A crane hire firm sends light travelling cranes from site to site. They are re-erected every few weeks, driven hard by strangers and left in dust and rain. Each powered wheel needs an offset helical gearmotor with a brake that holds whenever power is off. One fitter must be able to exchange the drive or adjust its brake at height. The crane wheel has its own bearings, so the drive gives torque only.

The carriage takes four M8 × 85 bolts on a 140 mm circle, on the diagonals, put in from the motor side. The wheel hub takes a DIN 5480 W22 × 1.25 × 16 shaft reaching 82 mm past the carriage face, with an M8 thread in its end. The drive needs a lifting point.

The maker is a gear and motor works. It hobs and hardens teeth but can't grind or crown them.

| Need | Target |
|---|---|
| Volume | 3,000 a year |
| Rated output | 66 N m at 77 rpm, 40% intermittent duty |
| Starting torque | 144 N m |
| Holding torque, power off | at least 120 N m |
| Supply | 400 V inverter, up to 100 Hz, 550 W motor; separate switched 400 V for the brake |
| Length behind carriage face | 430 mm, with 100 mm free beyond |
| Width | 135 mm |
| Above and below wheel axis | 250 mm and 70 mm |
| Mass | 20 kg |
| Life at rated load | 5,000 h |
| Surroundings | IP54, −10 to 40 °C |
| Exchange | 20 minutes, no wiring compartment opened |
| Brake adjustment | on the crane, no lead undone by hand |
| Works cost | 320 dollars |

**Design reasoning**

**Four bolts and a narrow space**

The drive turns a wheel that carries itself, so my loads are 66 N m running, 144 N m starting, and whatever the brake puts back through the gears.

At 550 W a motor running at 1,400 rpm must give 3.75 N m. The inverter reaches 100 Hz, so a four-pole motor can run at 2,800 rpm and needs only 1.88 N m. I take that and a ratio near 36. A two-pole motor reaches this speed at 50 Hz, but in a 92 mm core with a 7.25 mm yoke and 0.55 T in the gap, the yoke would carry 0.55 × 27 / 7.25 = 2.0 T and saturate. Four poles halve that.

The carriage bolts go in past the motor, and this fixes the offset between the shafts. The upper two sit 49.5 mm out and 49.5 mm up from the wheel axis, with 18 mm seats. The motor neck has a radius of about 65 mm. With the motor axis 95 mm up, the neck would come within 3 mm of the bolt centres and cover the seats. At 108.5 mm it stays 12 mm away.

One gear pair over 108.5 mm would need a 211 mm wheel, and I have 135 mm of width. Two pairs fit: 12:77, then 12:68, which makes 36.4. The upper bolts also limit the first wheel. They lie 51.1 mm from the middle shaft, so a 92 mm wheel with 1.6 mm of clearance would break into the 9 mm holes. Mine is 81.3 mm over its tips and leaves 4.3 mm of iron. The output wheel is 107.2 mm, and the case ends 60 mm below the axis.

**Teeth that stay as hobbed**

The modules are 1 and 1.5, with helix angles of 16.0° and 15.3° to suit the centre distances. Twelve unshifted teeth would be undercut, so the pinions are shifted by +0.4 and +0.5 and the wheels equally the other way. Both gears on the middle shaft are right-handed, which sets their thrusts against each other: 1,290 × tan 15.3° less 301 × tan 16.0° leaves about 266 N.

All four gears are case-hardened 16MnCr5. I can't crown a tooth to forgive a bent shaft, so the motor pinion must sit close to its bearing. It is cut on the rotor shaft, 27.5 mm from the middle of a 6203, and behind the teeth the shaft swells in a 15 mm arc. I estimate 1,000 MPa of contact stress at the tooth ends at rated load and 1,450 MPa at breakdown torque. Both are still to be tested.

The most worked bearing is the front 6201 of the middle shaft. The teeth push it sideways with (1,290 × 35.5 + 301 × 14) / 54.5 = 918 N, or about 1 kN with separating force and thrust. With a rating of 6.9 kN it lasts 6.9³ = 330 million turns, about 12,500 h at 436 rpm. The output shaft runs in a 6205 and a 6203. It is 42CrMo4, and at the 19.25 mm spline root, over the end thread, 144 N m gives about 106 MPa of shear.

**Iron for the gears, aluminium for the motor**

An aluminium gear case would save mass, but 60 K of warming opens a 52 mm bearing seat by 52 × 9.8e-6 × 60 = 0.031 mm more than the bearing grows. The mass limit leaves room for cast iron. Two sand-cast halves with 5 mm walls need only patterns and core boxes, which suits the cost limit. They ask for at least 1° of draft outside, a flat joint, and bearing seats bored from that joint. Six M6 screws and two dowels close them on a 0.5 mm gasket.

The lifting eye is cast on the rear half. Over the gear case it would stand 84 mm ahead of the drive's centre of mass. The drive would hang motor-low by about 45°, and as the shaft leaves the wheel it would tip and swing at a fitter who works alone at height. So an arm carries the eye back over the motor, to 100 mm behind the joint, where I reckon the centre of mass. The hook pulls 120 mm above that centre, so an error of 4 mm tilts the drive by only 2°. The weight bends the arm's root with 175 × 0.054 = 9.5 N m, about 5 MPa. The motor still slides in beneath the arm, and 126 mm stay free ahead of the plug for the crane's cable. The neck has to be bored and faced under the arm, with tools at least 85 mm long, because the bore for the motor's nose ends 115 − 31.5 = 83.5 mm ahead of the arm's end.

Cost also settles the motor frame. A cast frame needs a long core and three long drilled holes. A sawn 6063 extrusion arrives with its screw channels and needs only boring, facing and paint. The two end shields are die-cast A380, which should pay at 3,000 a year because bosses and ribs come free. The wound stator and cage rotor are bought as a set. The frame grips the core with 0.18 mm, and since the two metals part by 92 × 11.4e-6 = 0.00105 mm per kelvin, its grip is gone at about 190 °C. At the cut-out's 150 °C, 0.04 mm is left for tolerances, which aren't set yet. I leave out a shaft-driven fan: at low inverter frequency it would hardly move air.

**A brake that can be reset at height**

A brake on the output shaft would need the full 120 N m. On the rotor's tail it needs 120 / 36.4 = 3.3 N m. Six springs of 5.6 N/mm, compressed 7 mm, press with 235 N. Two lining faces at 24.5 mm mean radius and a friction of 0.35 give 4.0 N m. When wear has opened the gap from 0.2 to 0.5 mm, the force falls to 225 N and the torque to 3.9 N m, still 140 N m at the wheel.

Three hollow screws set the gap. Their 10 mm hexagons lie at the rim, where a thin spanner reaches them from the side. They can follow 2 mm of wear. They also hold armature and springs on the magnet, so the brake comes off as one unit. A half-wave rectifier gives the coil 0.45 × 400 = 180 V. I estimate its pull at 300 N at the 0.5 mm gap, hot and with low mains. That margin over the springs is modest and has to be measured.

Terminals under a lid would make every exchange an electrician's job, so the crane's cable ends in one plug on a box above the brake cap. Inside, leads running from motor to box would tie the cap down. I hang a duct from the box through the cap instead, with a floating plug that meets a socket in the rear shield. Cap and box then slide back together by about 54 mm after four screws are out, and no lead is loosened. The duct also keeps lining dust away from the rectifier.

**Closing it up**

The output wheel overlaps the middle shaft's front bearing by 53.6 + 16 − 62.2 = 7.4 mm, so the output shaft can't follow along its own axis. Both shafts are completed on the bench, meshed from the side and lowered together into the rear case. Shims on the two front bearings set the end float and can be changed without drawing a shaft.

The motor is built as a unit. Its 50 mm nose enters a guide ring in the case 1.5 mm before the teeth meet, and the free rotor turns its pinion into mesh. The brake goes on after that, then cap and box, then the grease.

**Against the brief**

- Rated output: not shown. 1.88 × 36.36 × 0.96 = 65.6 N m at 77 rpm only rounds to 66, and the 0.96 is assumed and has to be measured. Heating at 40% duty without a fan is to be tested.
- Starting torque: to be tested. Calculation gives 144 N m, which is the motor's breakdown torque, with nothing in hand, so the motor set needs a higher one before release.
- Holding: open. Calculation gives 140 N m at the widest gap, but a friction of 0.30 would leave just 120 N m. Lining friction is to be tested, and lining or springs changed if it is lower.
- Supply: met. The motor is wound for 400 V, 100 Hz and 550 W, and the brake has its own 400 V pins.
- Room: met, at 390 mm long, 121 mm wide, 222 mm above and 60.5 mm below the axis, against 430, 135, 250 and 70. The free space takes the cap's 54 mm, and the 82 mm that the shaft needs to leave the wheel.
- Mass: met by estimate, 17.8 kg of 20 kg.
- Life: bearings met by calculation, 12,500 h against 5,000 h. Teeth are to be tested.
- IP54 and temperature: to be tested. The frame meets both shields metal to metal, without a gasket, and I would look there first. Both joints need sealant, which isn't in the model yet.
- Exchange: one plug, four bolts and the wheel's fixing. The time is to be tested.
- Brake adjustment: met; the duct's plug parts and mates with the cap, and no lead is undone by hand.
- Carriage and hub: met. The bolts clamp 74 mm of case and keep 11 mm for washer and carriage; the W22 shaft reaches 82 mm and has its M8 thread.
- Lifting point: met by calculation, with one eye over the centre of mass.
- Cost: not costed. Sand-cast cases, the extruded frame and the bought motor set serve it, but parts and dies must be priced at 3,000 a year against the 320 dollars.

Two more weak spots stay open. The fill plug faces the carriage, so grease is renewed with the drive off. Unless the buyer agrees to that, the plug must move to a side wall. The front case is much thicker at its top corners than in its walls, and the first castings should be sectioned there, and the corners cored out if porous.

design.py (build123d, millimetres) builds the pieces and their assembly, and ends with product, the parts list, where each made piece names the folder of its shop programs. Its other words: bodies: what moves as one, the first standing still; joins: how the copies of a body hold; joints: a tree, each at 0 in the pose drawn; stops: copies that meet at the end of a range; couples: gears, screws, belts and cables; springs: their two ends; cables: drawn only; order: each copy with the way it comes from, and how far; show: about six seconds of the product at work; part_of: the larger machine; yearly: how many are made in a year; spec: the ratings, loads, sizes and flows of such a product; lead: screwed in along its way; drives: what moves each axis; tools: tool points with their payload. Part 1 of 3:

FILE: design.py
"""Offset helical gearmotor for crane travel: two helical stages in a flat iron case, a 0.55 kW cage motor and a spring-applied brake.

Round pieces have z along their shaft, toward the brake, and y up the case. A name that ends in _AT is a station: a distance
along the shafts from the joint face of the rear case. The plug box has x along the shafts and z up.
"""

from math import acos, asin, atan, atan2, cos, degrees, hypot, pi, radians, sin, sqrt, tan

from build123d import *


# ---------------------------------------------------------------- fits
BEARING_FIT = 0.01  # k6 journals
PRESS_FIT = 0.03  # wheels and rotor on their shafts
SHRINK_FIT = 0.18  # stator in the frame; it still grips when the cut-out opens at 150 C
DOWEL_FIT, DOWEL_PLAY = 0.01, 0.02  # tight in the rear case, sliding in the front case
SPIGOT_PLAY = 0.04
LEAD_IN = 0.5
CLEARANCE = {4: 4.5, 5: 5.5, 6: 6.6, 8: 9}
PITCH = {4: 0.7, 5: 0.8, 6: 1, 7: 0.75, 8: 1.25, 12: 1.5}
TAP_RUN_OUT = 3  # pitches of drilled hole under a thread

# ---------------------------------------------------------------- bearings and seals: bore, outside, width
BEARINGS = {"6201": (12, 32, 10), "6202": (15, 35, 11), "6203": (17, 40, 12), "6205": (25, 52, 15)}
OUTPUT_FRONT, OUTPUT_REAR, MID_BEARING = BEARINGS["6205"], BEARINGS["6203"], BEARINGS["6201"]
ROTOR_FRONT, ROTOR_REAR = BEARINGS["6203"], BEARINGS["6202"]
OUTPUT_SEAL, ROTOR_SEAL = (25, 47, 7), (22, 40, 7)
SHIM, SPACER = 0.5, 2
OUTPUT_SHIM_BORE, MID_SHIM_BORE = 42, 22  # DIN 988
OUTPUT_RELIEF_D, MID_RELIEF_D = 32, 25  # the seats' floors clear the inner rings
OUTPUT_SPACER_D, MID_SPACER_D = 32, 18

# ---------------------------------------------------------------- gearing
MOTOR_Y, MID_Y = 108.5, 62.2
MODULE_1, PINION_1, WHEEL_1, SHIFT_1, FACE_1 = 1, 12, 77, 0.4, 14
MODULE_2, PINION_2, WHEEL_2, SHIFT_2, FACE_2 = 1.5, 12, 68, 0.5, 22
HELIX_1 = degrees(acos(MODULE_1 * (PINION_1 + WHEEL_1) / 2 / (MOTOR_Y - MID_Y)))
HELIX_2 = degrees(acos(MODULE_2 * (PINION_2 + WHEEL_2) / 2 / MID_Y))
PRESSURE_ANGLE, BACKLASH, TOOTH_CHAMFER = 20, 0.06, 0.8
TIP_CUT = 0.15  # the pinions' tips are shortened, so that their lands keep a tough core under the case
# module, teeth, helix (+ is right-handed), shift, cut off the tip; both gears of the middle shaft are right-handed, so their thrusts oppose
MOTOR_PINION = (MODULE_1, PINION_1, -HELIX_1, SHIFT_1, TIP_CUT)
FIRST_WHEEL = (MODULE_1, WHEEL_1, HELIX_1, -SHIFT_1, 0)
MID_PINION = (MODULE_2, PINION_2, HELIX_2, SHIFT_2, TIP_CUT)
OUTPUT_WHEEL = (MODULE_2, WHEEL_2, -HELIX_2, -SHIFT_2, 0)
RATIO = WHEEL_1 / PINION_1 * WHEEL_2 / PINION_2
MOTOR_TORQUE, MOTOR_RPM, BREAKDOWN, EFFICIENCY = 1.88, 2800, 2.2, 0.96
OUTPUT_SEAT_D, FIRST_SEAT_D = 26, 16
FIRST_HUB, FIRST_HUB_D, FIRST_RIM_D, FIRST_WEB = 16, 30, 66, 6
OUTPUT_HUB_D, OUTPUT_RIM_D, OUTPUT_WEB = 46, 86, 10
FORGE_DRAFT, FORGE_FILLET = 10, 3
# DIN 6885 keys: width, height, length, depth in the shaft, depth in the hub
OUTPUT_KEY, FIRST_KEY, BRAKE_KEY = (8, 7, 20, 4, 3.3), (5, 5, 12, 3, 2.3), (5, 5, 10, 3, 2.3)

# ---------------------------------------------------------------- case
CASE_W, CASE_BOTTOM, CASE_TOP, CASE_SHOULDER, SHOULDER_R = 120, 60, 128, 124, 7
FRONT_DEPTH, REAR_DEPTH, CASE_EDGE, GASKET = 25, 30, 3, 0.5
CASE_WALL = 5
CAST_DRAFT, POCKET_DRAFT, PAD_DRAFT, CAST_FILLET = 1, 1.5, 3, 2
MOUNT_CIRCLE = 140  # four M8 x 85 bolts of the end carriage
MOUNT = MOUNT_CIRCLE / 2 * cos(radians(45))
MOUNT_HOLES = [(sx * MOUNT, sy * MOUNT) for sx, sy in ((1, 1), (-1, 1), (-1, -1), (1, -1))]
BOSS_TOP, BOSS_R, BOSS_HEEL_R, BOSS_HEEL = 44, 8, 10.5, 4
HUB_D, RIB_W, RIB_TOP = 71, 6, 33.5
FRONT_PAD_W, FRONT_PAD_Y, FRONT_PAD_TOP = 60, 91, 36
TOP_SCREW, SIDE_SCREW, SCREW_BUMP_R = (42, 122), (51.5, 65), 8.5
BOTTOM_SCREW = (31.5, -53)
CASE_SCREWS = [(side * x, y) for x, y in (TOP_SCREW, SIDE_SCREW, BOTTOM_SCREW) for side in (1, -1)]
CASE_SCREW_L, CASE_THREAD, SCREW_BOSS_R, SPOT_D, SPOT_DEPTH = 40, 17.5, 7, 11, 0.5
DOWELS, DOWEL_D, DOWEL_L, DOWEL_HOLE = [(52, -33), (-52.5, 113)], 6, 16, 8
FILL_Y, FILL_THREAD, FILL_L, FILL_BOSS_D, FILL_BOSS = 104, 12, 10, 24, 11
PAD_POCKET_Y = 84
REAR_PAD_W, REAR_PAD_TOP, REAR_SEAT_D, REAR_SEAT_TOP = 73, 39.5, 63, 43
NECK_FRONT, NECK_AT = 26.5, 48.5
NECK_FLOOR, NECK_WINDOW_D, NECK_THREAD = 33, 24, 13.5
GUIDE_D, GUIDE_PLAY, GUIDE_MOUTH = 60, 0.3, 8  # a ring in the neck takes the motor's nose before the teeth meet, and then centres it
DRAINS, DRAIN_D = [(side * 23, 74.5) for side in (1, -1)], 5  # from the neck's cup back into the case
FLANGE_W, FLANGE_TOP, FLANGE_BOTTOM, FLANGE_R, FLANGE_CROWN = 108, 56, 57, 64.5, 180  # the 113 mm motor seat
FLANGE_CIRCLE, FLANGE_SCREW_L = 115, 20
SPIGOT_D, SPIGOT_L, O_RING_LEAD_IN, O_RING_PLAY = 95, 7, 1.2, 0.15  # in the neck the spigot only carries the O-ring
EYE_T, EYE_FRONT, EYE_TOP, EYE_R, EYE_EDGE, EYE_D, EYE_Y, EYE_Z = 12, 10, 209, 13, 1.5, 15, 192, 100  # over the drive's centre of mass
ARM_ROOT, ARM_UNDER, ARM_END, ARM_R = 46, 176, 115, 5  # the eye's arm clears the motor's flange, however that is turned
WHEEL_ROOM = 1.6  # the cast walls are milled so far clear of the teeth
BOLT_SEAT_D = 18  # DIN 974-1, for an M8 head on a washer
SEAL_SHOULDER_D, SEAL_SHOULDER, FLOOR_RELIEF, SEAT_PROUD = 42, 2, 0.5, 1

# ---------------------------------------------------------------- stations in the case
FACE_AT = -GASKET - BOSS_TOP
OUTPUT_SEAL_AT = FACE_AT + LEAD_IN
OUTPUT_FRONT_AT = OUTPUT_SEAL_AT + OUTPUT_SEAL[2] + SEAL_SHOULDER + SHIM
OUTPUT_WHEEL_AT = OUTPUT_FRONT_AT + OUTPUT_FRONT[2] + SPACER
REAR_BEARINGS_AT = REAR_DEPTH - CASE_WALL - SEAT_PROUD
FIRST_WHEEL_AT = REAR_BEARINGS_AT - SPACER - FIRST_HUB
FIRST_TEETH_AT = FIRST_WHEEL_AT + FIRST_HUB - FACE_1
MID_PINION_AT = OUTPUT_WHEEL_AT - 1
MID_FRONT_AT = MID_PINION_AT - SPACER - MID_BEARING[2]
MOTOR_PINION_AT, MOTOR_PINION_FACE = FIRST_TEETH_AT - 1, FACE_1 + 2

# ---------------------------------------------------------------- output spline: DIN 5480 W22 x 1.25 x 16 x 8f
SHAFT_OUT, SPLINE_L, SPLINE_HOB_D = 82, 56, 46
SPLINE_MODULE, SPLINE_TEETH, SPLINE_ANGLE, SPLINE_SHIFT, SPLINE_PLAY = 1.25, 16, 30, 0.25, 0.04
SPLINE_TIP_D, SPLINE_ROOT_D, TIP_CHAMFER = 21.75, 19.25, 1.5
TIP_THREAD, TIP_THREAD_L = 8, 16
TRACK_OUT = 2  # the seal track's lead-in begins so far before the hub, so that the dust lip runs on the ground track with any shim
TIP_AT = FACE_AT - SHAFT_OUT

# ---------------------------------------------------------------- motor
FLANGE_T, FRONT_SHIELD_L, FRONT_SHIELD_D = 8.5, 27.5, 101
LAND_L, LAND_FROM, LAND_TO = 7, 12, 31  # a low wedge on the barrel under each upper flange screw, between these angles
FRAME_L, FRAME_D = 171.5, 100
TIE_CIRCLE, TIE_ANGLE, TIE_L, TIE_THREAD = 109, 90, 200, 14.5
RIB_R, RIB_TIP_W, RIB_FOOT_W, CHANNEL_SLOT, FLUTE_D, FLUTES = 59, 8, 19, 3.5, 1, 3
REAR_SHIELD_L, REAR_SHIELD_D, LUG_R, TIE_LUG_L = 24, 99, 5, 15.5
CAP_CIRCLE, CAP_ANGLES, CAP_SCREW_L, CAP_THREAD = 106, (60, 120, 240, 300), 16, 13.5
DIE_DRAFT, CORE_DRAFT = 1, 2
SHIELD_WALL, SHIELD_BORE, REGISTER_L, SHIELD_RIB = 4.5, 90, 4, 3
FLANGE_RIM, FLANGE_POCKET, RIB_CORE_W, RIB_CORE_R = 2.5, 4, 12, 49.5
NOSE_D, NOSE_L, NOSE_CHAMFER, NOSE_BAND, NOSE_ROOT_D = 50, 16.5, 0.8, 9, 50.1  # the band centres the motor, the root stays clear in the guide's mouth
FRONT_SHOULDER_D, FRONT_SHOULDER, FRONT_WEB_Z = 34, 2.5, 1
O_RING_BORE, O_RING_CORD, O_GROOVE_W, O_GROOVE_DEPTH, O_GROOVE_Z = 92, 2, 2.65, 1.5, -3.7
PILOT_D, PILOT_L, REAR_HUB_D, REAR_HUB_Z, TAIL_HOLE_D, WAVE_GAP = 91, 2.5, 43, 6, 18, 2
SHIELD_BOSS_D, SHIELD_BOSS_L, BRAKE_THREAD = 8, 12.5, 12.5
EARTH_ANGLE, EARTH_THREAD, EARTH_SCREW_L, TAG_T, TAG_L = 0, 9, 8, 0.8, 10  # inside the rear shield
EARTH_WASHER = (4.3, 9, 0.5)  # DIN 137, pressed flat
STATOR_AT, STACK, STATOR_D, STATOR_BORE, AIR_GAP, SLOTS = 100, 120, 92, 54, 0.3, 24
SLOT_W, SLOT_DEPTH, SLOT_R, END_TURN, END_TURN_D, END_TURN_BORE = 4.6, 10.5, 33.5, 21, 84, 58
FRAME_STEP_D = 91  # the stator's stop
ROTOR_SEAT_D, ROTOR_COLLAR_D, ROTOR_TAIL_D, END_RING, END_RING_BORE = 24, 26, 19, 8, 34
PINION_NECK_D, PINION_NECK_L, BLEND_R = 10.7, 2, 15  # from the teeth's roots the shaft swells to the bearing, along the hob's run-out
# DIN 471 and 472 circlips: groove diameter, groove width, thickness, other diameter
SHAFT_CLIP, HUB_CLIP, BORE_CLIP = (16.2, 1.1, 1, 21), (13.4, 1.1, 1, 18), (42.5, 1.85, 1.75, 35)
FRAME_AT = NECK_AT + FRONT_SHIELD_L
REAR_SHIELD_AT = FRAME_AT + FRAME_L
CAP_AT = REAR_SHIELD_AT + REAR_SHIELD_L
BRAKE_AT = CAP_AT + PILOT_L
ROTOR_FRONT_AT = NECK_AT - ROTOR_FRONT[2]
ROTOR_SEAL_AT = NECK_AT + FRONT_SHOULDER
WAVE_AT = BRAKE_AT - SHIELD_WALL - FLOOR_RELIEF - WAVE_GAP
ROTOR_REAR_AT = WAVE_AT - ROTOR_REAR[2]
EARTH_AT = BRAKE_AT - SHIELD_WALL - SHIELD_BOSS_L

# ---------------------------------------------------------------- brake
# Six springs give 235 N on two faces at 24.5 mm, friction 0.35: 4 N m. Three hollow screws set the gap to 0.2, and reset it when wear
# has opened it to 0.5; there the coil still pulls with 300 N when it is hot and the mains are 10% low (520 ampere-turns).
BRAKE_D, BRAKE_CIRCLE, BRAKE_ANGLE, BRAKE_SCREW_L, BRAKE_GAP = 84, 72, 30, 55, 0.2
PLATE_T, PLATE_BORE, PLATE_ANGLE, PLATE_SCREW_L = 3, 32, 120, 10
ARMATURE_T, ARMATURE_BORE = 6, 28.5  # the bore just clears the hub, so that the armature covers the inner pole
DISC_D, DISC_T, LINING_BORE, DISC_WEB = 58, 7, 40, 5
HUB_AF, HUB_L, HUB_BORE, HUB_PLAY, HUB_CORNER_D = 24, 13, 14, 0.3, 26.5
MAGNET_L, MAGNET_BORE, COIL_BORE, COIL_D, COIL_DEPTH, COIL_PLAY = 29, 24, 41, 61, 24, 0.2
LEAD_OUT_R, LEAD_OUT_W, LEAD_OUT_Z = 33, 8, 18  # the potted boss from which the coil's leads leave
SLEEVE_D, SLEEVE_BORE, SLEEVE_L, SLEEVE_THREAD, SLEEVE_PLAY, SLEEVE_LEAD_IN = 7, 4.2, 22.5, 8, 0.5, 0.3  # the hollow screws, M7 x 0.75
SLEEVE_AF, SLEEVE_CORNER_D, SLEEVE_HEAD = 10, 11.3, 5  # their heads keep armature and springs on the magnet when it is taken off
SLEEVE_MOUTH, SLEEVE_MOUTH_D, SLEEVE_SEAT = 3, 7.2, 12  # they can go 2 further into the magnet, until the linings are used up
SPRINGS, SPRING_D, SPRING_WIRE, SPRING_COILS, SPRING_FREE, SPRING_FITTED, SPRING_HOLE = 6, 6, 0.9, 9, 22, 15, 6.5
DISC_AT = BRAKE_AT + PLATE_T
ARMATURE_AT = DISC_AT + DISC_T
MAGNET_AT = ARMATURE_AT + ARMATURE_T + BRAKE_GAP
HUB_AT = BRAKE_AT + 1

# ---------------------------------------------------------------- sockets in the rear shield
# Their angle, their columns of two poles, and the width of the open way that leads to each through the brake's rim
MOTOR_JACK, BRAKE_JACK = (90, 4, 21), (210, 1, 12)
JACKS = (MOTOR_JACK, BRAKE_JACK)
WAY_R, MAGNET_WAY_R, MAGNET_WAY_CORNER = 30.5, 27, 4.8  # the floors of these ways; in the magnet they open the coil's pocket
JACK_R, JACK_PITCH, JACK_H, JACK_L, JACK_CORNER, JACK_WALL, JACK_LIP, JACK_PLAY = 37.5, 3, 10, 16, 3.1, 1.5, 1, 0.1
JACK_NOSE, JACK_COLLAR_Z, JACK_TAIL, JACK_KEY, BARB, BARB_L = 8, 1.9, 9, 1.2, 0.5, 3  # their plugs, from the shield's face

# ---------------------------------------------------------------- cap and plug box
CAP_L, CAP_D, CAP_RIM_D, CAP_RIM, CAP_EDGE, CAP_DRAFT = 55.5, 96, 97, 4, 3.5, 2
CAP_WALL, MOULD_DRAFT = 2.5, 1
CAP_RING_BORE, CAP_RING_CORD, CAP_REBATE_D, CAP_REBATE = 91, 1.5, 95, 1.15  # an O-ring round the pilot, squeezed 23%
LIMITER = (5.4, 7, CAP_RIM)  # a sleeve in each lug takes the screw's force off the plastic
FOOT_W, FOOT_L, FOOT_TOP, CAP_TAB_W = 40, 27.5, 57, 54
FOOT_SCREW_AT, FOOT_SCREW_Y, FOOT_PILOT_DEPTH = 287, 14.5, 10
# A duct hangs from the box's base through the cap. It carries the motor plug, and shuts the box off from the brake's dust
WINDOW_AT, WINDOW_L, WINDOW_W = 286, 15, 16
DUCT_Y, DUCT_WALL, DUCT_R, DUCT_PLAY = 31.2, 1.8, 2.6, 0.3
BOX_AT, BOX_L, BOX_W, BOX_H, BOX_R, BOX_DRAFT = 253, 80, 70, 45, 5.5, 1.5
BOX_WALL, BOX_RIB = 3, 1.8
BASE_L, BASE_W, BASE_H, BASE_R, BASE_X, ARCH_R = 79, 60, 10, 3, 38.5, 6.5
BASE_WALL = 2
BOX_GAP, LID_L, LID_BAND, LID_STEP, LID_EDGE = 1, 11.5, 4.5, 0.5, 2
BOX_GASKET, STOP_D, STOP_INSET, STOP_PLAY = 1.5, 4, 6, 0.4  # closed-cell foam, squeezed 33% until moulded stops bear
LAP_W, LAP_H, LAP_PLAY = 1.3, 1.5, 0.2  # a lip along the seam locates the shells
BOX_Y = FOOT_TOP + BASE_H + BOX_GAP + BOX_H / 2
BOX_FLOOR = BOX_H / 2 - BOX_WALL
BULKHEAD_X, BULKHEAD_T = 9, 2.5
TOP_SCREW_X, TOP_SCREW_Y, NOTCH_W, NOTCH_DEPTH = 44, 26, 11, 2.5
END_SCREW_Z, LID_SCREW_Y, END_BOSS_L, END_PILOT, LID_FLOOR, LID_STOP_D = 16.4, 24.5, 12, 10.5, 2.5, 5.4
# tapping screws: pilot, clearance hole, boss
SMALL_SCREW, LARGE_SCREW = (2.3, 3.2, 6.2), (2.8, 3.9, 7.6)
LID_COUNTERBORE = 6.2
BOARD_X, BOARD_L, BOARD_W, BOARD_T, BOARD_R, BOARD_POST, BOARD_PILOT = 64, 30, 56, 1.6, 2, 7, 8.5
BOARD_HOLES, BOARD_RESTS = [(0, 2), (-11, 24)], [(-2, -26), (11, 6)]
# GMSTB sockets of two poles, 630 V, as x, y and turn; they are coded, so that they can't be swapped
FEED_SOCKET, COIL_SOCKET = (0, 16, -90), (-2, -22.5, 0)
SOCKET_PITCH, SOCKET_L, SOCKET_W, HEADER_W, HEADER_H, SOCKET_H, SOCKET_POST, SOCKET_TAIL, SOCKET_HOLE = 7.62, 15.2, 12.5, 8.6, 12, 22.3, 1.1, 3.5, 1.4
PLUG_W, PLUG_H, PLUG_L, PLUG_WALL, PLUG_CORNER, PLUG_DEPTH = 50, 25, 17.5, 2, 3, 13
PLUG_RAIL_Y, PLUG_RAIL_W, PLUG_RAIL_L, PLUG_RAIL_H, PLUG_LUG_H, PLUG_EAR_T = 15, 5, 21, 6, 2.5, 3
PLUG_BACK_W, PLUG_BACK_H, PLUG_BACK_L = 42, 20, 12
PIN_D, PIN_L, PIN_ROW_Z, SIGNAL_PINS, SIGNAL_PITCH, POWER_PINS, POWER_PITCH = 2.5, 10, 5, 7, 5.5, 4, 10
LATCH_L, LATCH_H, LATCH_T, LATCH_X, LATCH_Z = 7, 13, 3, 1, 1.5
LEAD_D, THIN_LEAD_D, LEAD_ARCH = 1.8, 1.3, 5.5

CASE_HEEL = (REAR_DEPTH - CASE_EDGE, CASE_EDGE - CASE_BOTTOM - NECK_FRONT * tan(radians(CAST_DRAFT)))
CAP_HEEL = (CAP_AT + CAP_L - CAP_EDGE, MOTOR_Y - CAP_D / 2 + (CAP_L - CAP_EDGE) * tan(radians(CAP_DRAFT)) + CAP_EDGE)
HEEL_RUN, HEEL_RISE = CAP_HEEL[0] - CASE_HEEL[0], CAP_HEEL[1] - CASE_HEEL[1]
TILT = atan2(HEEL_RISE, HEEL_RUN) - asin((CAP_EDGE - CASE_EDGE) / hypot(HEEL_RUN, HEEL_RISE))
LIFT = CASE_EDGE + CASE_HEEL[0] * sin(TILT) - CASE_HEEL[1] * cos(TILT)
POSE = Pos(0, 0, LIFT) * Rot(0, degrees(TILT), 0)
CASE = POSE * Plane.YZ.location
MOTOR = CASE * Pos(0, MOTOR_Y, 0)
MID = CASE * Pos(0, MID_Y, 0)
BOX = POSE * Pos(BOX_AT, 0, MOTOR_Y + BOX_Y)
FLIP = Rot(180, 0, 0)


# ================================================================ helpers
def polar(r, angle):
    return (r * cos(radians(angle)), r * sin(radians(angle)))


def around(circle, first, count):
    return [polar(circle / 2, first + 360 * k / count) for k in range(count)]


def lean(height, angle):
    return height * tan(radians(angle))


FLANGE_SCREWS = around(FLANGE_CIRCLE, 45, 4)
TIE_SCREWS = around(TIE_CIRCLE, TIE_ANGLE, 3)
CAP_SCREWS = [polar(CAP_CIRCLE / 2, angle) for angle in CAP_ANGLES]
BRAKE_SCREWS = around(BRAKE_CIRCLE, BRAKE_ANGLE, 3)
SPRING_SEATS = around(BRAKE_CIRCLE, 0, SPRINGS)
PLATE_SCREWS = around(BRAKE_CIRCLE, PLATE_ANGLE, 2)
EARTH_SCREW = polar(BRAKE_CIRCLE / 2, EARTH_ANGLE)


def half_section(points, rounds=(), radius=0):
    """Half a section through (radius, z) points, to revolve about z; the corners numbered in rounds get the radius."""
    with BuildSketch(Plane.XZ) as half:
        Polygon(*points, align=None)
        if rounds:
            fillet([half.vertices().sort_by_distance((*points[k], 0))[0] for k in rounds], radius)
    return half.sketch


def ring_points(bore, outside, length, edge=0.0):
    r0, r1 = bore / 2, outside / 2
    if not edge:
        return [(r0, 0), (r1, 0), (r1, length), (r0, length)]
    return [(r0 + edge, 0), (r1 - edge, 0), (r1, edge), (r1, length - edge), (r1 - edge, length), (r0 + edge, length), (r0, length - edge), (r0, edge)]


def bore_tool(steps, way=1, lead_in=LEAD_IN):
    """What a stepped bore removes. steps: (diameter, depth) from its mouth at z = 0, toward way; the mouth has a lead-in."""
    mouth = steps[0][0] / 2 + lead_in
    points, start = [(0, -way), (mouth + 1, -way)], lead_in
    for d, depth in steps:
        points += [(d / 2, way * start), (d / 2, way * depth)]
        start = depth
    with BuildPart() as tool:
        revolve(half_section([*points, (0, way * start)]), Axis.Z)
    return tool.part


def drilled_depth(size, thread):
    return thread + TAP_RUN_OUT * PITCH[size]


def drill_point(d):
    return d / 2 * tan(radians(20))


def tapped_tool(size, thread, way=1):
    """What a blind tapped hole removes, from its mouth at z = 0 toward way."""
    core, depth = size - PITCH[size], drilled_depth(size, thread)
    points = [(0, -1), (size / 2, -1), (size / 2, thread), (core / 2, thread), (core / 2, depth), (0, depth + drill_point(core))]
    with BuildPart() as tool:
        revolve(half_section([(r, way * z) for r, z in points]), Axis.Z)
    return tool.part


def drafted(sketch, z0, z1, angle, edge=0):
    """A sketch raised from z0 to z1, narrowing by the draft angle, its far edge rounded."""
    way = (0, 0, 1 if z1 > z0 else -1)
    with BuildPart() as block:
        extrude(Pos(0, 0, z0) * sketch, abs(z1 - z0), dir=way)
        if angle:
            draft(block.faces() - block.faces().filter_by(Plane.XY), Plane((0, 0, z0), z_dir=way), angle)
        if edge:
            fillet(block.edges().filter_by_position(Axis.Z, z1 - 0.01, z1 + 0.01), edge)
    return block.part


def disc(d, at=(0, 0)):
    with BuildSketch() as face:
        with Locations(at):
            Circle(d / 2)
    return face.sketch


def plate(length, width, radius, at=(0, 0)):
    with BuildSketch() as face:
        with Locations(at):
            RectangleRounded(length, width, radius)
    return face.sketch


def corners(sketch):
    """The vertices of a sketch at which its outline breaks."""
    found = []
    for vertex in sketch.vertices():
        ways = [e.tangent_at(end) for e in sketch.edges() for end in (0, 1) if (e.position_at(end) - Vector(vertex)).length < 1e-4]
        if len(ways) == 2 and abs(ways[0].dot(ways[1])) < 0.999:
            found.append(vertex)
    return found


# ================================================================ gears
def pitch_r(gear):
    module, teeth, helix, *_ = gear
    return module * teeth / 2 / cos(radians(helix))


def tip_r(gear):
    return pitch_r(gear) + gear[0] * (1 + gear[3]) - gear[4]


def root_r(gear):
    return pitch_r(gear) - gear[0] * (1.25 - gear[3])


def twist(gear, length):
    return degrees(length * tan(radians(gear[2])) / pitch_r(gear))


def half_tooth(gear, r, pressure_angle=PRESSURE_ANGLE, play=BACKLASH):
    """Half the angle that an involute tooth takes up at radius r, in degrees."""
    module, teeth, helix, shift, _ = gear
    angle = atan(tan(radians(pressure_angle)) / cos(radians(helix)))
    there = acos(min(pitch_r(gear) * cos(angle) / r, 1))
    return degrees(pi / 2 / teeth + (shift * module * tan(angle) - play / 2) / pitch_r(gear) + tan(angle) - angle - tan(there) + there)


def tooth_end(gear, z, way):
    """The chamfer that leads the teeth into mesh, from their end face at z toward way."""
    return [(tip_r(gear) - TOOTH_CHAMFER, z), (tip_r(gear), z + way * TOOTH_CHAMFER)]


def teeth(gear, z, face, chamfer_at):
    """A helical gear from z up, with a tooth on +x at its lower face; its teeth are chamfered at the end by which they slide in, 0 or 1."""
    module, count, helix, *_ = gear
    base = pitch_r(gear) * cos(atan(tan(radians(PRESSURE_ANGLE)) / cos(radians(helix))))
    foot, tip, step = max(base, root_r(gear) + 0.35 * module), tip_r(gear), 360 / count
    radii = [foot + (tip - foot) * k / 4 for k in range(5)]
    with BuildSketch(Plane.XY.offset(z)) as outline:
        with BuildLine():
            for k in range(count):
                rising = [polar(r, k * step - half_tooth(gear, r)) for r in radii]
                falling = [polar(r, k * step + half_tooth(gear, r)) for r in reversed(radii)]
                Spline(*rising)
                ThreePointArc(rising[-1], polar(tip, k * step), falling[0])
                Spline(*falling)
                ThreePointArc(falling[-1], polar(root_r(gear), (k + 0.5) * step), polar(foot, (k + 1) * step - half_tooth(gear, foot)))
        make_face()
    inner, outer = map(Vector, tooth_end(gear, z + chamfer_at * face, 1 - 2 * chamfer_at))
    inner, outer = 2 * inner - outer, 2 * outer - inner
    with BuildPart() as rim:
        add(Solid.extrude_linear_with_rotation(outline.sketch.face(), (0, 0, z), (0, 0, face), twist(gear, face)))
        revolve(half_section([(inner.X, inner.Y), (outer.X, outer.Y), (outer.X, inner.Y)]), Axis.Z, mode=Mode.SUBTRACT)
    return rim.part


def meshed(gear, gear_at, mate, mate_at, toward):
    """The turn of a gear that meshes it with a mate of the middle shaft, which lies in the direction toward."""
    mate_phase = (toward + 180 - twist(mate, gear_at - mate_at)) * mate[1]
    return (toward - (180 - mate_phase) / gear[1]) % (360 / gear[1])


def key_seat(key, shaft_d, middle):
    """What the end mill takes from a shaft for a key on +x."""
    width, height, length, depth, _ = key
    with BuildPart() as tool:
        with BuildSketch(Plane.YZ.offset(shaft_d / 2 - depth)):
            with Locations((0, middle)):
                SlotOverall(length, width, rotation=90)
        extrude(amount=height)
    return tool.part


def keyway(key, bore, length):
    """What the broach takes from a hub for a key on +x."""
    with BuildPart() as tool:
        Box(bore / 2 + key[4], key[0], length, align=(Align.MIN, Align.CENTER, Align.MIN))
    return tool.part


def web_recess(hub_d, rim_d, face, floor, edge=FORGE_FILLET):
    """The forged hollow between a wheel's hub and rim, from z = face down to its floor."""
    slope = lean(abs(floor - face), FORGE_DRAFT)
    return half_section([(hub_d / 2, face), (hub_d / 2 + slope, floor), (rim_d / 2 - slope, floor), (rim_d / 2, face)], (1, 2), edge)


# hub and rim diameter, face and floor of each hollow
OUTPUT_RECESSES = [(OUTPUT_HUB_D, OUTPUT_RIM_D, 0, (FACE_2 - OUTPUT_WEB) / 2), (OUTPUT_HUB_D, OUTPUT_RIM_D, FACE_2, (FACE_2 + OUTPUT_WEB) / 2)]
FIRST_RECESSES = [(FIRST_HUB_D, FIRST_RIM_D, FIRST_HUB - FACE_1, FIRST_HUB - (FACE_1 + FIRST_WEB) / 2), (FIRST_HUB_D, FIRST_RIM_D, FIRST_HUB, FIRST_HUB - (FACE_1 - FIRST_WEB) / 2)]


def wheel_hollows(recesses, key, bore, length):
    """What is forged, bored and broached out of a wheel."""
    with BuildPart() as hollows:
        for recess in recesses:
            revolve(web_recess(*recess), Axis.Z)
        add(bore_tool([(bore, length)]))
        with Locations((0, 0, length)):
            add(bore_tool([(bore, 1)], -1))
        add(keyway(key, bore, length))
    return hollows.part


def make_output_wheel():
    with BuildPart() as wheel:
        add(teeth(OUTPUT_WHEEL, 0, FACE_2, 1))
        add(wheel_hollows(OUTPUT_RECESSES, OUTPUT_KEY, OUTPUT_SEAT_D, FACE_2), mode=Mode.SUBTRACT)
    return wheel.part


def make_first_wheel():
    with BuildPart() as wheel:
        extrude(disc(FIRST_HUB_D), FIRST_HUB - FACE_1)
        add(teeth(FIRST_WHEEL, FIRST_HUB - FACE_1, FACE_1, 1))
        add(wheel_hollows(FIRST_RECESSES, FIRST_KEY, FIRST_SEAT_D, FIRST_HUB), mode=Mode.SUBTRACT)
    return wheel.part


# ================================================================ shafts
def shaft_points(steps, start):
    """The outline of a shaft from its steps: (diameter, station where it ends, chamfer at its start, chamfer at its end)."""
    points = []
    for d, end, first, last in steps:
        points += [(d / 2 - first, start), (d / 2, start + first)] if first else [(d / 2, start)]
        points += [(d / 2, end - last), (d / 2 - last, end)] if last else [(d / 2, end)]
        start = end
    return [p for k, p in enumerate(points) if k == 0 or hypot(p[0] - points[k - 1][0], p[1] - points[k - 1][1]) > 1e-6]


def shaft_section(steps, start):
    return half_section([(0, start), *shaft_points(steps, start), (0, steps[-1][1])])


OUTPUT_STEPS = [
    (SPLINE_TIP_D, FACE_AT - TRACK_OUT, TIP_CHAMFER, 0),
    (OUTPUT_FRONT[0] + BEARING_FIT, OUTPUT_WHEEL_AT + 0.2, (OUTPUT_FRONT[0] + BEARING_FIT - SPLINE_TIP_D) / 2, 0),  # seal track and bearing seat
    (OUTPUT_SEAT_D + PRESS_FIT, OUTPUT_WHEEL_AT + FACE_2, 0.4, 0),
    (OUTPUT_SEAT_D + 4, REAR_BEARINGS_AT - 6, 0, LEAD_IN),
    (OUTPUT_REAR[0] + 6, REAR_BEARINGS_AT, 0, 0),
    (OUTPUT_REAR[0] + BEARING_FIT, REAR_BEARINGS_AT + OUTPUT_REAR[2] - LEAD_IN, 0, LEAD_IN),
]
MID_START = MID_FRONT_AT + LEAD_IN
MID_STEPS = [
    (MID_BEARING[0] + BEARING_FIT, MID_FRONT_AT + MID_BEARING[2], LEAD_IN, 0),
    (FIRST_SEAT_D, MID_PINION_AT, 0, 0),
    (FIRST_SEAT_D + PRESS_FIT, REAR_BEARINGS_AT - SPACER - 0.2, 0, LEAD_IN),
    (MID_BEARING[0] + BEARING_FIT, REAR_BEARINGS_AT + MID_BEARING[2] - LEAD_IN, 0, LEAD_IN),
]
BLEND_AT = MOTOR_PINION_AT + MOTOR_PINION_FACE + PINION_NECK_L


def blend_point(d):
    """Where the arc behind the motor pinion reaches a diameter, as radius and station."""
    return (d / 2, BLEND_AT + sqrt(BLEND_R ** 2 - (BLEND_R - (d - PINION_NECK_D) / 2) ** 2))


BLEND_END = blend_point(ROTOR_FRONT[0] + BEARING_FIT)
ROTOR_STEPS = [
    (ROTOR_FRONT[0] + BEARING_FIT, ROTOR_FRONT_AT + ROTOR_FRONT[2], 0, 0),
    (ROTOR_SEAL[0], ROTOR_SEAL_AT + ROTOR_SEAL[2] + 1.5, LEAD_IN, 0),  # seal track
    (ROTOR_COLLAR_D, STATOR_AT, 0, 0),
    (ROTOR_SEAT_D + PRESS_FIT, STATOR_AT + STACK + 1, 0, LEAD_IN),
    (ROTOR_TAIL_D, ROTOR_REAR_AT, 0, 0),
    (ROTOR_REAR[0] + BEARING_FIT, HUB_AT, 0, 0),
    (HUB_BORE - SPIGOT_PLAY, HUB_AT + HUB_L + 3, 0, LEAD_IN),
]
# groove diameter, where it starts, width
ROTOR_GROOVES = [(SHAFT_CLIP[0], ROTOR_FRONT_AT - SHAFT_CLIP[1], SHAFT_CLIP[1]), (HUB_CLIP[0], HUB_AT + HUB_L, HUB_CLIP[1])]
OUTPUT_KEY_AT, FIRST_KEY_AT, BRAKE_KEY_AT = OUTPUT_WHEEL_AT + FACE_2 / 2, FIRST_WHEEL_AT + FIRST_HUB / 2, HUB_AT + HUB_L / 2
SPLINE = (SPLINE_MODULE, SPLINE_TEETH, 0, SPLINE_SHIFT, 0)


def spline_gap():
    """One gap of the spline, on +x, with the arc in which the cutter runs out."""
    radii = [SPLINE_ROOT_D / 2, (SPLINE_ROOT_D + SPLINE_TIP_D) / 4, SPLINE_TIP_D / 2 + 0.1]
    flank = [polar(r, 180 / SPLINE_TEETH - half_tooth(SPLINE, r, SPLINE_ANGLE, SPLINE_PLAY)) for r in radii]
    other = [(x, -y) for x, y in flank]
    end = TIP_AT + SPLINE_L
    with BuildPart() as gap:
        with BuildSketch(Plane.XY.offset(end)) as outline:
            with BuildLine():
                ThreePointArc(*flank)
                ThreePointArc(*other)
                Line(flank[0], other[0])
                Polyline(flank[-1], (radii[-1] + 1, flank[-1][1]), (radii[-1] + 1, other[-1][1]), other[-1])
            make_face()
        extrude(amount=-SPLINE_L - 1)
        revolve(outline.sketch, Axis((SPLINE_ROOT_D / 2 + SPLINE_HOB_D / 2, 0, end), (0, 1, 0)), degrees(acos(1 - 2 * SPLINE_MODULE / SPLINE_HOB_D)) + 2)
    return gap.part


def make_output_shaft():
    with BuildPart() as shaft:
        revolve(shaft_section(OUTPUT_STEPS, TIP_AT), Axis.Z)
        with PolarLocations(0, SPLINE_TEETH):
            add(spline_gap(), mode=Mode.SUBTRACT)
        add(key_seat(OUTPUT_KEY, OUTPUT_SEAT_D, OUTPUT_KEY_AT), mode=Mode.SUBTRACT)
        with Locations((0, 0, TIP_AT)):
            add(tapped_tool(TIP_THREAD, TIP_THREAD_L), mode=Mode.SUBTRACT)
            add(bore_tool([(TIP_THREAD, 1)]), mode=Mode.SUBTRACT)
    return shaft.part


def make_pinion_shaft():
    with BuildPart() as shaft:
        revolve(shaft_section(MID_STEPS, MID_START), Axis.Z)
        add(key_seat(FIRST_KEY, FIRST_SEAT_D, FIRST_KEY_AT), mode=Mode.SUBTRACT)
        add(teeth(MID_PINION, MID_PINION_AT, FIRST_WHEEL_AT - MID_PINION_AT, 0))
    return shaft.part


def make_rotor_shaft():
    with BuildPart() as shaft:
        revolve(shaft_section(ROTOR_STEPS, BLEND_END[1]), Axis.Z)
        with BuildSketch(Plane.XZ):
            with BuildLine():
                neck, teeth_end = PINION_NECK_D / 2, BLEND_AT - PINION_NECK_L
                Polyline(BLEND_END, (0, BLEND_END[1]), (0, teeth_end), (neck, teeth_end), (neck, BLEND_AT))
                TangentArc((neck, BLEND_AT), BLEND_END, tangent=(0, 1))
            make_face()
        revolve(axis=Axis.Z)
        for d, z, width in ROTOR_GROOVES:
            with Locations((0, 0, z)):
                add(ring(d, ROTOR_COLLAR_D, width), mode=Mode.SUBTRACT)
        add(key_seat(BRAKE_KEY, HUB_BORE, BRAKE_KEY_AT), mode=Mode.SUBTRACT)
        add(teeth(MOTOR_PINION, MOTOR_PINION_AT, MOTOR_PINION_FACE, 0))
    return shaft.part


def ring(bore, outside, length, edge=0.0):
    with BuildPart() as piece:
        revolve(half_section(ring_points(bore, outside, length, edge)), Axis.Z)
    return piece.part


OUTPUT_SPACER = (OUTPUT_FRONT[0] + 0.1, OUTPUT_SPACER_D, SPACER, 0.3)
MID_SPACER = (MID_BEARING[0] + 0.1, MID_SPACER_D, SPACER, 0.3)


def make_output_spacer():
    return ring(*OUTPUT_SPACER)


def make_wheel_spacer():
    return ring(*MID_SPACER)


# ================================================================ case
def case_outline(grow=0.0):
    with BuildSketch() as outline:
        with Locations((0, -CASE_BOTTOM)):
            Rectangle(CASE_W, CASE_BOTTOM + CASE_SHOULDER, align=(Align.CENTER, Align.MIN))
        fillet(outline.vertices().group_by(Axis.Y)[0], CASE_BOTTOM - MOUNT)
        fillet(outline.vertices().group_by(Axis.Y)[-1], SHOULDER_R)
        Rectangle(2 * TOP_SCREW[0], CASE_TOP, align=(Align.CENTER, Align.MIN))
        with Locations(*CASE_SCREWS[:2]):
            Circle(SCREW_BUMP_R)
        fillet(corners(outline.sketch_local), CAST_FILLET)
        if grow:
            offset(amount=grow)
    return outline.sketch


def case_pocket():
    """The room for the gears, between the bosses of bolts, screws and dowels."""
    inner, top = CASE_W / 2 - CASE_WALL, CASE_TOP - CASE_WALL
    bolt, side, corner = MOUNT - BOSS_R - 0.2, SIDE_SCREW[0] - SCREW_BOSS_R, TOP_SCREW[0] - SCREW_BOSS_R
    half = [(inner, 0), (inner, MOUNT - 14), (bolt, MOUNT - 6), (bolt, MOUNT + 1.5), (side, MID_Y - 3), (side, SIDE_SCREW[1] + 5), (inner, SIDE_SCREW[1] + 12), (inner, top - 21), (corner, top - 9), (corner, top)]
    with BuildSketch() as pocket:
        with BuildLine():
            FilletPolyline(*half, *[(-x, y) for x, y in reversed(half)], radius=2 * CAST_FILLET)
            ThreePointArc((-inner, 0), (0, -inner), (inner, 0))
        make_face()
    return pocket.sketch


def arch(width, y0, y1):
    """A pad that runs from y0 to y1 and ends there in a half round."""
    with BuildSketch() as pad:
        with Locations((0, (y0 + y1) / 2)):
            Rectangle(width, abs(y1 - y0))
        with Locations((0, y1)):
            Circle(width / 2)
    return pad.sketch


def mount_boss(angle):
    """A boss round a mounting bolt, which widens toward the hub."""
    far, near = MOUNT_CIRCLE / 2, MOUNT_CIRCLE / 2 - BOSS_HEEL
    side = degrees(acos((BOSS_HEEL_R - BOSS_R) / BOSS_HEEL))

    def rim(centre, r, turn):
        return Vector(polar(centre, angle)) + Vector(polar(r, angle + turn))

    with BuildSketch() as boss:
        with BuildLine():
            ThreePointArc(*[rim(far, BOSS_R, turn) for turn in (-side, 0, side)])
            ThreePointArc(*[rim(near, BOSS_HEEL_R, turn) for turn in (side, 180, -side)])
            for turn in (side, -side):
                Line(rim(far, BOSS_R, turn), rim(near, BOSS_HEEL_R, turn))
        make_face()
    return boss.sketch


def flange_outline(grow=0.0):
    with BuildSketch() as outline:
        Circle(FLANGE_R + grow)
        with Locations((0, FLANGE_TOP + grow)):
            Rectangle(FLANGE_W + 2 * grow, 4 * FLANGE_R, align=(Align.CENTER, Align.MAX), mode=Mode.INTERSECT)
        with Locations((0, FLANGE_CROWN - FLANGE_BOTTOM)):
            Circle(FLANGE_CROWN + grow, mode=Mode.INTERSECT)
        fillet(outline.vertices(), 6 + grow)
    return outline.sketch


def concave_at(part, z):
    """The edges round the feet of whatever stands on the largest face at height z."""
    face = part.faces().filter_by(Plane.XY).filter_by_position(Axis.Z, z - 0.01, z + 0.01).sort_by(SortBy.AREA)[-1]
    return [edge for wire in face.inner_wires() for edge in wire.edges()]


FRONT_SEAT_Z = CASE_WALL + SEAT_PROUD - FRONT_DEPTH
OUTPUT_SEAT_DEPTH, MID_SEAT_DEPTH = (FRONT_SEAT_Z - GASKET - station + SHIM for station in (OUTPUT_FRONT_AT, MID_FRONT_AT))
# y of each bore, and its steps from the mouth
FRONT_BORES = [
    (0, [(OUTPUT_FRONT[1], OUTPUT_SEAT_DEPTH), (SEAL_SHOULDER_D, BOSS_TOP + FRONT_SEAT_Z)]),
    (MID_Y, [(MID_BEARING[1], MID_SEAT_DEPTH), (MID_RELIEF_D, MID_SEAT_DEPTH + FLOOR_RELIEF)]),
]
REAR_BORES = [
    (0, [(OUTPUT_REAR[1], OUTPUT_REAR[2]), (OUTPUT_RELIEF_D, OUTPUT_REAR[2] + FLOOR_RELIEF)]),
    (MID_Y, [(MID_BEARING[1], MID_BEARING[2]), (MID_RELIEF_D, MID_BEARING[2] + FLOOR_RELIEF)]),
]
# y, diameter and depth of the milled room round each wheel
OUTPUT_ROOM_D, FIRST_ROOM_D = (round(2 * (tip_r(gear) + WHEEL_ROOM) + 0.05, 1) for gear in (OUTPUT_WHEEL, FIRST_WHEEL))
FRONT_ROOMS = [(0, OUTPUT_ROOM_D, 0.5 - GASKET - OUTPUT_WHEEL_AT)]
REAR_ROOMS = [(0, OUTPUT_ROOM_D, OUTPUT_WHEEL_AT + FACE_2 + 1), (MID_Y, FIRST_ROOM_D, FIRST_WHEEL_AT + FIRST_HUB + 0.5)]
SEAL_BORE = [(OUTPUT_SEAL[1], OUTPUT_SEAL[2] + LEAD_IN)]
SPIGOT_BORE = [(SPIGOT_D + O_RING_PLAY, SPIGOT_L + LEAD_IN)]
GUIDE_BORE = [(NOSE_D + GUIDE_PLAY, GUIDE_MOUTH), (NOSE_D, NOSE_L + LEAD_IN)]
NECK_CUP_D = SPIGOT_D - 4


def front_skin(stock=0.0):
    """The outside of the front case as cast; stock is left on the joint face."""
    with BuildPart() as case:
        add(drafted(case_outline(lean(stock, CAST_DRAFT)), stock, -FRONT_DEPTH, CAST_DRAFT, CASE_EDGE))
        add(drafted(arch(FRONT_PAD_W, 0, FRONT_PAD_Y), -FRONT_DEPTH, -FRONT_PAD_TOP, PAD_DRAFT, CAST_FILLET))
        add(drafted(disc(HUB_D), -FRONT_DEPTH, -BOSS_TOP, CORE_DRAFT, CASE_EDGE))
        fillet(concave_at(case.part, -FRONT_DEPTH), CAST_FILLET)
        for angle in range(45, 360, 90):
            rib = Rot(0, 0, angle) * plate(MOUNT_CIRCLE / 2 - HUB_D / 2 + 8, RIB_W + 1, 3, (MOUNT_CIRCLE / 4 + HUB_D / 4 - 8, 0))
            add(drafted(rib, 1 - FRONT_DEPTH, -RIB_TOP, PAD_DRAFT, CAST_FILLET))
            add(drafted(mount_boss(angle), CASE_EDGE - FRONT_DEPTH, -BOSS_TOP, CAST_DRAFT, 1))
    return case.part


def front_room(stock=0.0):
    """The hollow of the front case, round the bearing seats and the boss of the fill plug."""
    floor = CASE_WALL - FRONT_DEPTH
    with BuildSketch() as hollow:
        add(arch(FRONT_PAD_W - 2 * CASE_WALL, 0, FRONT_PAD_Y))
        Rectangle(CASE_W, 2 * PAD_POCKET_Y, mode=Mode.SUBTRACT)
        fillet(corners(hollow.sketch_local), 2 * CAST_FILLET)
    with BuildPart() as room:
        add(drafted(case_pocket(), stock, floor, POCKET_DRAFT, CAST_FILLET))
        add(drafted(hollow.sketch, floor, CASE_WALL - FRONT_PAD_TOP, PAD_DRAFT, CAST_FILLET))
        add(drafted(arch(FILL_BOSS_D, CASE_TOP, FILL_Y), -FRONT_PAD_TOP, FILL_BOSS - FRONT_PAD_TOP, PAD_DRAFT, 1), mode=Mode.SUBTRACT)
        for y, steps in FRONT_BORES:
            add(drafted(disc(steps[0][0] + 2 * CASE_WALL, (0, y)), floor - 1, FRONT_SEAT_Z, 30), mode=Mode.SUBTRACT)
    return room.part

def make_front_case():
    with BuildPart() as case:
        add(front_skin())
        add(front_room(), mode=Mode.SUBTRACT)
        for y, d, depth in FRONT_ROOMS:
            extrude(disc(d, (0, y)), -depth, mode=Mode.SUBTRACT)
        for y, steps in FRONT_BORES:
            with Locations((0, y, FRONT_SEAT_Z)):
                add(bore_tool(steps, -1), mode=Mode.SUBTRACT)
        with Locations((0, 0, -BOSS_TOP)):
            add(bore_tool(SEAL_BORE), mode=Mode.SUBTRACT)
        with Locations(*MOUNT_HOLES):
            Hole(CLEARANCE[8] / 2)
        with Locations(*CASE_SCREWS):
            Hole(CLEARANCE[6] / 2)
        with Locations(*[(x, y, SPOT_DEPTH - FRONT_DEPTH) for x, y in CASE_SCREWS]):
            Cylinder(SPOT_D / 2, BOSS_TOP, align=(Align.CENTER, Align.CENTER, Align.MAX), mode=Mode.SUBTRACT)
        with Locations(*DOWELS):
            add(dowel_tool(DOWEL_D + DOWEL_PLAY, -1), mode=Mode.SUBTRACT)
        with Locations((0, FILL_Y)):
            Hole(FILL_THREAD / 2)
    return case.part


def dowel_tool(d, way):
    """A reamed dowel hole, and the drilled end under it."""
    pilot, depth = DOWEL_D - 0.2, DOWEL_HOLE + 1.5
    points = [(0, 0), (d / 2 + 0.4, 0), (d / 2, 0.4), (d / 2, DOWEL_HOLE), (pilot / 2, DOWEL_HOLE), (pilot / 2, depth), (0, depth + drill_point(pilot))]
    with BuildPart() as tool:
        revolve(half_section([(r, way * z) for r, z in points]), Axis.Z)
    return tool.part


def eye_half(points, rounds, way):
    """The part of the lifting arm before (-1) or behind (1) the plane where the mould parts. rounds: (corner, radius) of its outline."""
    with BuildPart() as half:
        with BuildSketch(Plane.YZ) as side:
            Polygon(*points, align=None)
            for corner, radius in rounds:
                fillet(side.vertices().sort_by_distance((*corner, 0))[0], radius)
        extrude(amount=EYE_T / 2, both=True)
        draft(half.faces().filter_by(Plane.YZ), Plane((0, 0, NECK_FRONT), z_dir=(0, 0, way)), CAST_DRAFT)
        fillet([e for e in half.edges() if abs(e.center().X) > 1 and e.center().Y > points[0][0] + 2 and way * (e.center().Z - NECK_FRONT) > 1], EYE_EDGE)
    return half.part


def lifting_eye():
    """A web on the case and the neck, and the arm that carries the eye back over the motor."""
    brow, tip = (EYE_TOP - lean(abs(z - NECK_FRONT), CAST_DRAFT) for z in (EYE_FRONT, ARM_END))
    root, foot, chin = CASE_TOP - 2, MOTOR_Y + FLANGE_TOP - 6, ARM_UNDER + lean(ARM_END - ARM_ROOT, CAST_DRAFT)
    web = [(root, EYE_FRONT), (brow, EYE_FRONT), (EYE_TOP, NECK_FRONT), (root, NECK_FRONT)]
    arm = [(foot, NECK_FRONT), (EYE_TOP, NECK_FRONT), (tip, ARM_END), (chin, ARM_END), (ARM_UNDER, ARM_ROOT), (foot, ARM_ROOT)]
    with BuildPart() as eye:
        add(eye_half(web, [(web[1], EYE_R)], -1))
        add(eye_half(arm, [(arm[2], EYE_R), (arm[3], EYE_R), (arm[4], ARM_R)], 1))
    return eye.part


def blended_neck(stock):
    """The neck, blended into the back of the case up to the case's shoulders."""
    neck = drafted(Pos(0, MOTOR_Y) * flange_outline(lean(NECK_AT - NECK_FRONT, CAST_DRAFT)), NECK_FRONT, NECK_AT + stock, CAST_DRAFT)
    shoulders = Plane.XZ.offset(CASE_EDGE - CASE_SHOULDER)
    with BuildPart() as blend:
        extrude(Pos(0, 0, REAR_DEPTH) * plate(CASE_W - 2 * CASE_EDGE, 2 * FLANGE_R, 1, (0, MOTOR_Y)), -1)
        add(neck)
        fillet(concave_at(blend.part, REAR_DEPTH), CAST_FILLET)
        split(bisect_by=shoulders, keep=Keep.TOP)
    with BuildPart() as overhang:
        add(neck)
        split(bisect_by=shoulders, keep=Keep.BOTTOM)
        add(blend.part)
    return overhang.part


def rear_skin(stock=0.0):
    """The outside of the rear case as cast, with the cup and the guide ring in its neck; it is widest at the neck's front face, where the mould parts."""
    widest = case_outline(lean(NECK_FRONT, CAST_DRAFT))
    with BuildPart() as case:
        add(drafted(widest, NECK_FRONT, REAR_DEPTH, CAST_DRAFT, CASE_EDGE))
        add(drafted(widest, NECK_FRONT, -stock, CAST_DRAFT))
        add(drafted(arch(REAR_PAD_W, MID_Y, 0), REAR_DEPTH, REAR_PAD_TOP, PAD_DRAFT, CAST_FILLET))
        fillet(concave_at(case.part, REAR_DEPTH), CAST_FILLET)
        add(drafted(disc(REAR_SEAT_D), REAR_PAD_TOP, REAR_SEAT_TOP, 10, 1))
        fillet(concave_at(case.part, REAR_PAD_TOP), CAST_FILLET)
        add(blended_neck(stock))
        add(lifting_eye())
        with BuildSketch(mode=Mode.PRIVATE) as cup:
            add(disc(NECK_CUP_D, (0, MOTOR_Y)))
            add(disc(MID_BEARING[1] + 2 * CASE_WALL, (0, MID_Y)), mode=Mode.SUBTRACT)
            fillet(cup.vertices().filter_by_position(Axis.Y, 0, MOTOR_Y - 10), 2 * CAST_FILLET)
        add(drafted(cup.sketch, NECK_AT - SPIGOT_L - LEAD_IN, NECK_FLOOR, PAD_DRAFT, CAST_FILLET), mode=Mode.SUBTRACT)
        add(drafted(disc(NECK_CUP_D + 1, (0, MOTOR_Y)), NECK_AT + stock, NECK_AT - SPIGOT_L - LEAD_IN, CORE_DRAFT), mode=Mode.SUBTRACT)
        add(drafted(disc(GUIDE_D, (0, MOTOR_Y)), NECK_FLOOR - 1, NECK_AT + stock, CORE_DRAFT))
    return case.part


def rear_room(stock=0.0):
    """The hollow of the rear case, round the bearing seats."""
    floor = REAR_DEPTH - CASE_WALL
    with BuildPart() as room:
        add(drafted(case_pocket(), -stock, floor, POCKET_DRAFT, CAST_FILLET))
        for y, steps in REAR_BORES:
            add(drafted(disc(steps[0][0] + 2 * CASE_WALL, (0, y)), floor + 1, REAR_BEARINGS_AT, 30), mode=Mode.SUBTRACT)
    return room.part


def make_rear_case():
    with BuildPart() as spigot_room:
        add(bore_tool(SPIGOT_BORE, -1, O_RING_LEAD_IN))
        Hole(GUIDE_D / 2 + 3)
    with BuildPart() as case:
        add(rear_skin())
        add(rear_room(), mode=Mode.SUBTRACT)
        for y, d, depth in REAR_ROOMS:
            extrude(disc(d, (0, y)), depth, mode=Mode.SUBTRACT)
        for y, steps in REAR_BORES:
            with Locations((0, y, REAR_BEARINGS_AT)):
                add(bore_tool(steps), mode=Mode.SUBTRACT)
        with Locations((0, MOTOR_Y, NECK_AT)):
            add(spigot_room.part, mode=Mode.SUBTRACT)
            add(bore_tool(GUIDE_BORE, -1), mode=Mode.SUBTRACT)
            Hole(NECK_WINDOW_D / 2)
            with Locations(*FLANGE_SCREWS):
                add(tapped_tool(6, NECK_THREAD, -1), mode=Mode.SUBTRACT)
        with Locations(*[(x, y, NECK_FLOOR) for x, y in DRAINS]):
            Hole(DRAIN_D / 2, NECK_FLOOR - REAR_BEARINGS_AT)
        with Locations(*[(x, y, REAR_DEPTH) for x, y in MOUNT_HOLES]):
            CounterBoreHole(CLEARANCE[8] / 2, BOLT_SEAT_D / 2, SPOT_DEPTH)
        with Locations(*CASE_SCREWS):
            add(tapped_tool(6, CASE_THREAD), mode=Mode.SUBTRACT)
        with Locations(*DOWELS):
            add(dowel_tool(DOWEL_D - DOWEL_FIT, 1), mode=Mode.SUBTRACT)
        with Locations(Plane.YZ * Pos(EYE_Y, EYE_Z)):
            Hole(EYE_D / 2, EYE_T)
    return case.part


def make_case_gasket():
    with BuildPart() as gasket:
        with BuildSketch():
            add(case_outline())
            add(case_pocket(), mode=Mode.SUBTRACT)
            for places, d in ((MOUNT_HOLES, CLEARANCE[8]), (CASE_SCREWS, CLEARANCE[6]), (DOWELS, DOWEL_D + 0.2)):
                with Locations(*places):
                    Circle(d / 2, mode=Mode.SUBTRACT)
        extrude(amount=GASKET)
    return gasket.part


# ================================================================ motor
RIB_FOOT_R = sqrt((FRAME_D / 2) ** 2 - (RIB_FOOT_W / 2) ** 2)


def rib_outline(angle):
    """One of the three ribs that carry the tie screws, from inside the barrel to its tip."""
    half = [(RIB_FOOT_R - 3, RIB_FOOT_W / 2), (RIB_FOOT_R, RIB_FOOT_W / 2), (RIB_R, RIB_TIP_W / 2)]
    with BuildSketch() as rib:
        Polygon(*[(x, -y) for x, y in half], *reversed(half), align=None)
        fillet(rib.vertices().group_by(Axis.X)[-1], 1.5)
    return Rot(0, 0, angle) * rib.sketch


def frame_profile(bore):
    with BuildSketch() as profile:
        Circle(FRAME_D / 2)
        for k in range(3):
            add(rib_outline(TIE_ANGLE + 120 * k))
        with PolarLocations(TIE_CIRCLE / 2, 3, TIE_ANGLE):
            Circle(CLEARANCE[5] / 2, mode=Mode.SUBTRACT)
            Rectangle(RIB_TIP_W, CHANNEL_SLOT, align=(Align.MIN, Align.CENTER), mode=Mode.SUBTRACT)
        shares = [k / (FLUTES + 1) for k in range(1, FLUTES + 1)]
        with Locations(*[(side * (RIB_FOOT_W + (RIB_TIP_W - RIB_FOOT_W) * s + FLUTE_D / 2) / 2, RIB_FOOT_R + (RIB_R - RIB_FOOT_R) * s) for s in shares for side in (1, -1)]):
            Circle(FLUTE_D / 2, mode=Mode.SUBTRACT)
        Circle(bore / 2, mode=Mode.SUBTRACT)
    return profile.sketch


REGISTER_DEPTH = REGISTER_L + LEAD_IN
STATOR_DEPTH = REAR_SHIELD_AT - STATOR_AT


def make_motor_frame():
    with BuildPart() as frame:
        extrude(frame_profile(FRAME_STEP_D), FRAME_L)
        add(bore_tool([(SPIGOT_D, REGISTER_DEPTH)]), mode=Mode.SUBTRACT)
        with Locations((0, 0, FRAME_L)):
            add(bore_tool([(SPIGOT_D, REGISTER_DEPTH), (STATOR_D - SHRINK_FIT, STATOR_DEPTH)], -1), mode=Mode.SUBTRACT)
    return frame.part


MALE_R, NOSE_R = (SPIGOT_D - SPIGOT_PLAY) / 2, (NOSE_D - SPIGOT_PLAY) / 2
FRONT_FLOOR_Z = FRONT_WEB_Z + SHIELD_WALL
ROTOR_SEAL_BORE = [(ROTOR_SEAL[1], ROTOR_SEAL[2] + LEAD_IN)]
FRONT_HUB_L = FRONT_SHOULDER + ROTOR_SEAL_BORE[0][1]
FRONT_BEARING_BORE = [(ROTOR_FRONT[1], NOSE_L), (FRONT_SHOULDER_D, NOSE_L + FRONT_SHOULDER + 1.5)]
BORE_CLIP_Z = -ROTOR_FRONT[2] - BORE_CLIP[1]


def flange_pockets():
    """The hollows in the flange's seating face, between its rim, its spigot and the screws."""
    with BuildSketch() as pockets:
        add(flange_outline(-FLANGE_RIM))
        Circle(MALE_R + 1.5, mode=Mode.SUBTRACT)
        with Locations(*FLANGE_SCREWS):
            Circle(SPOT_D / 2 + 0.5, mode=Mode.SUBTRACT)
        with PolarLocations(TIE_CIRCLE / 2, 3, TIE_ANGLE):
            Rectangle(RIB_FOOT_W + 4, RIB_TIP_W, mode=Mode.SUBTRACT)
        fillet(corners(pockets.sketch_local), 0.8)
    return pockets.sketch


def land_outline(side):
    """A wedge that leaves the front shield's barrel along a tangent."""
    r = FRONT_SHIELD_D / 2 + lean(FRONT_SHIELD_L - FLANGE_T - LAND_L, 2 * CORE_DRAFT)
    points = [polar(r, LAND_FROM), polar(r / cos(radians(LAND_TO - LAND_FROM)), LAND_TO), polar(r - 3, LAND_TO), polar(r - 3, LAND_FROM)]
    with BuildSketch() as land:
        Polygon(*[(side * x, y) for x, y in points[::side]], align=None)
    return land.sketch
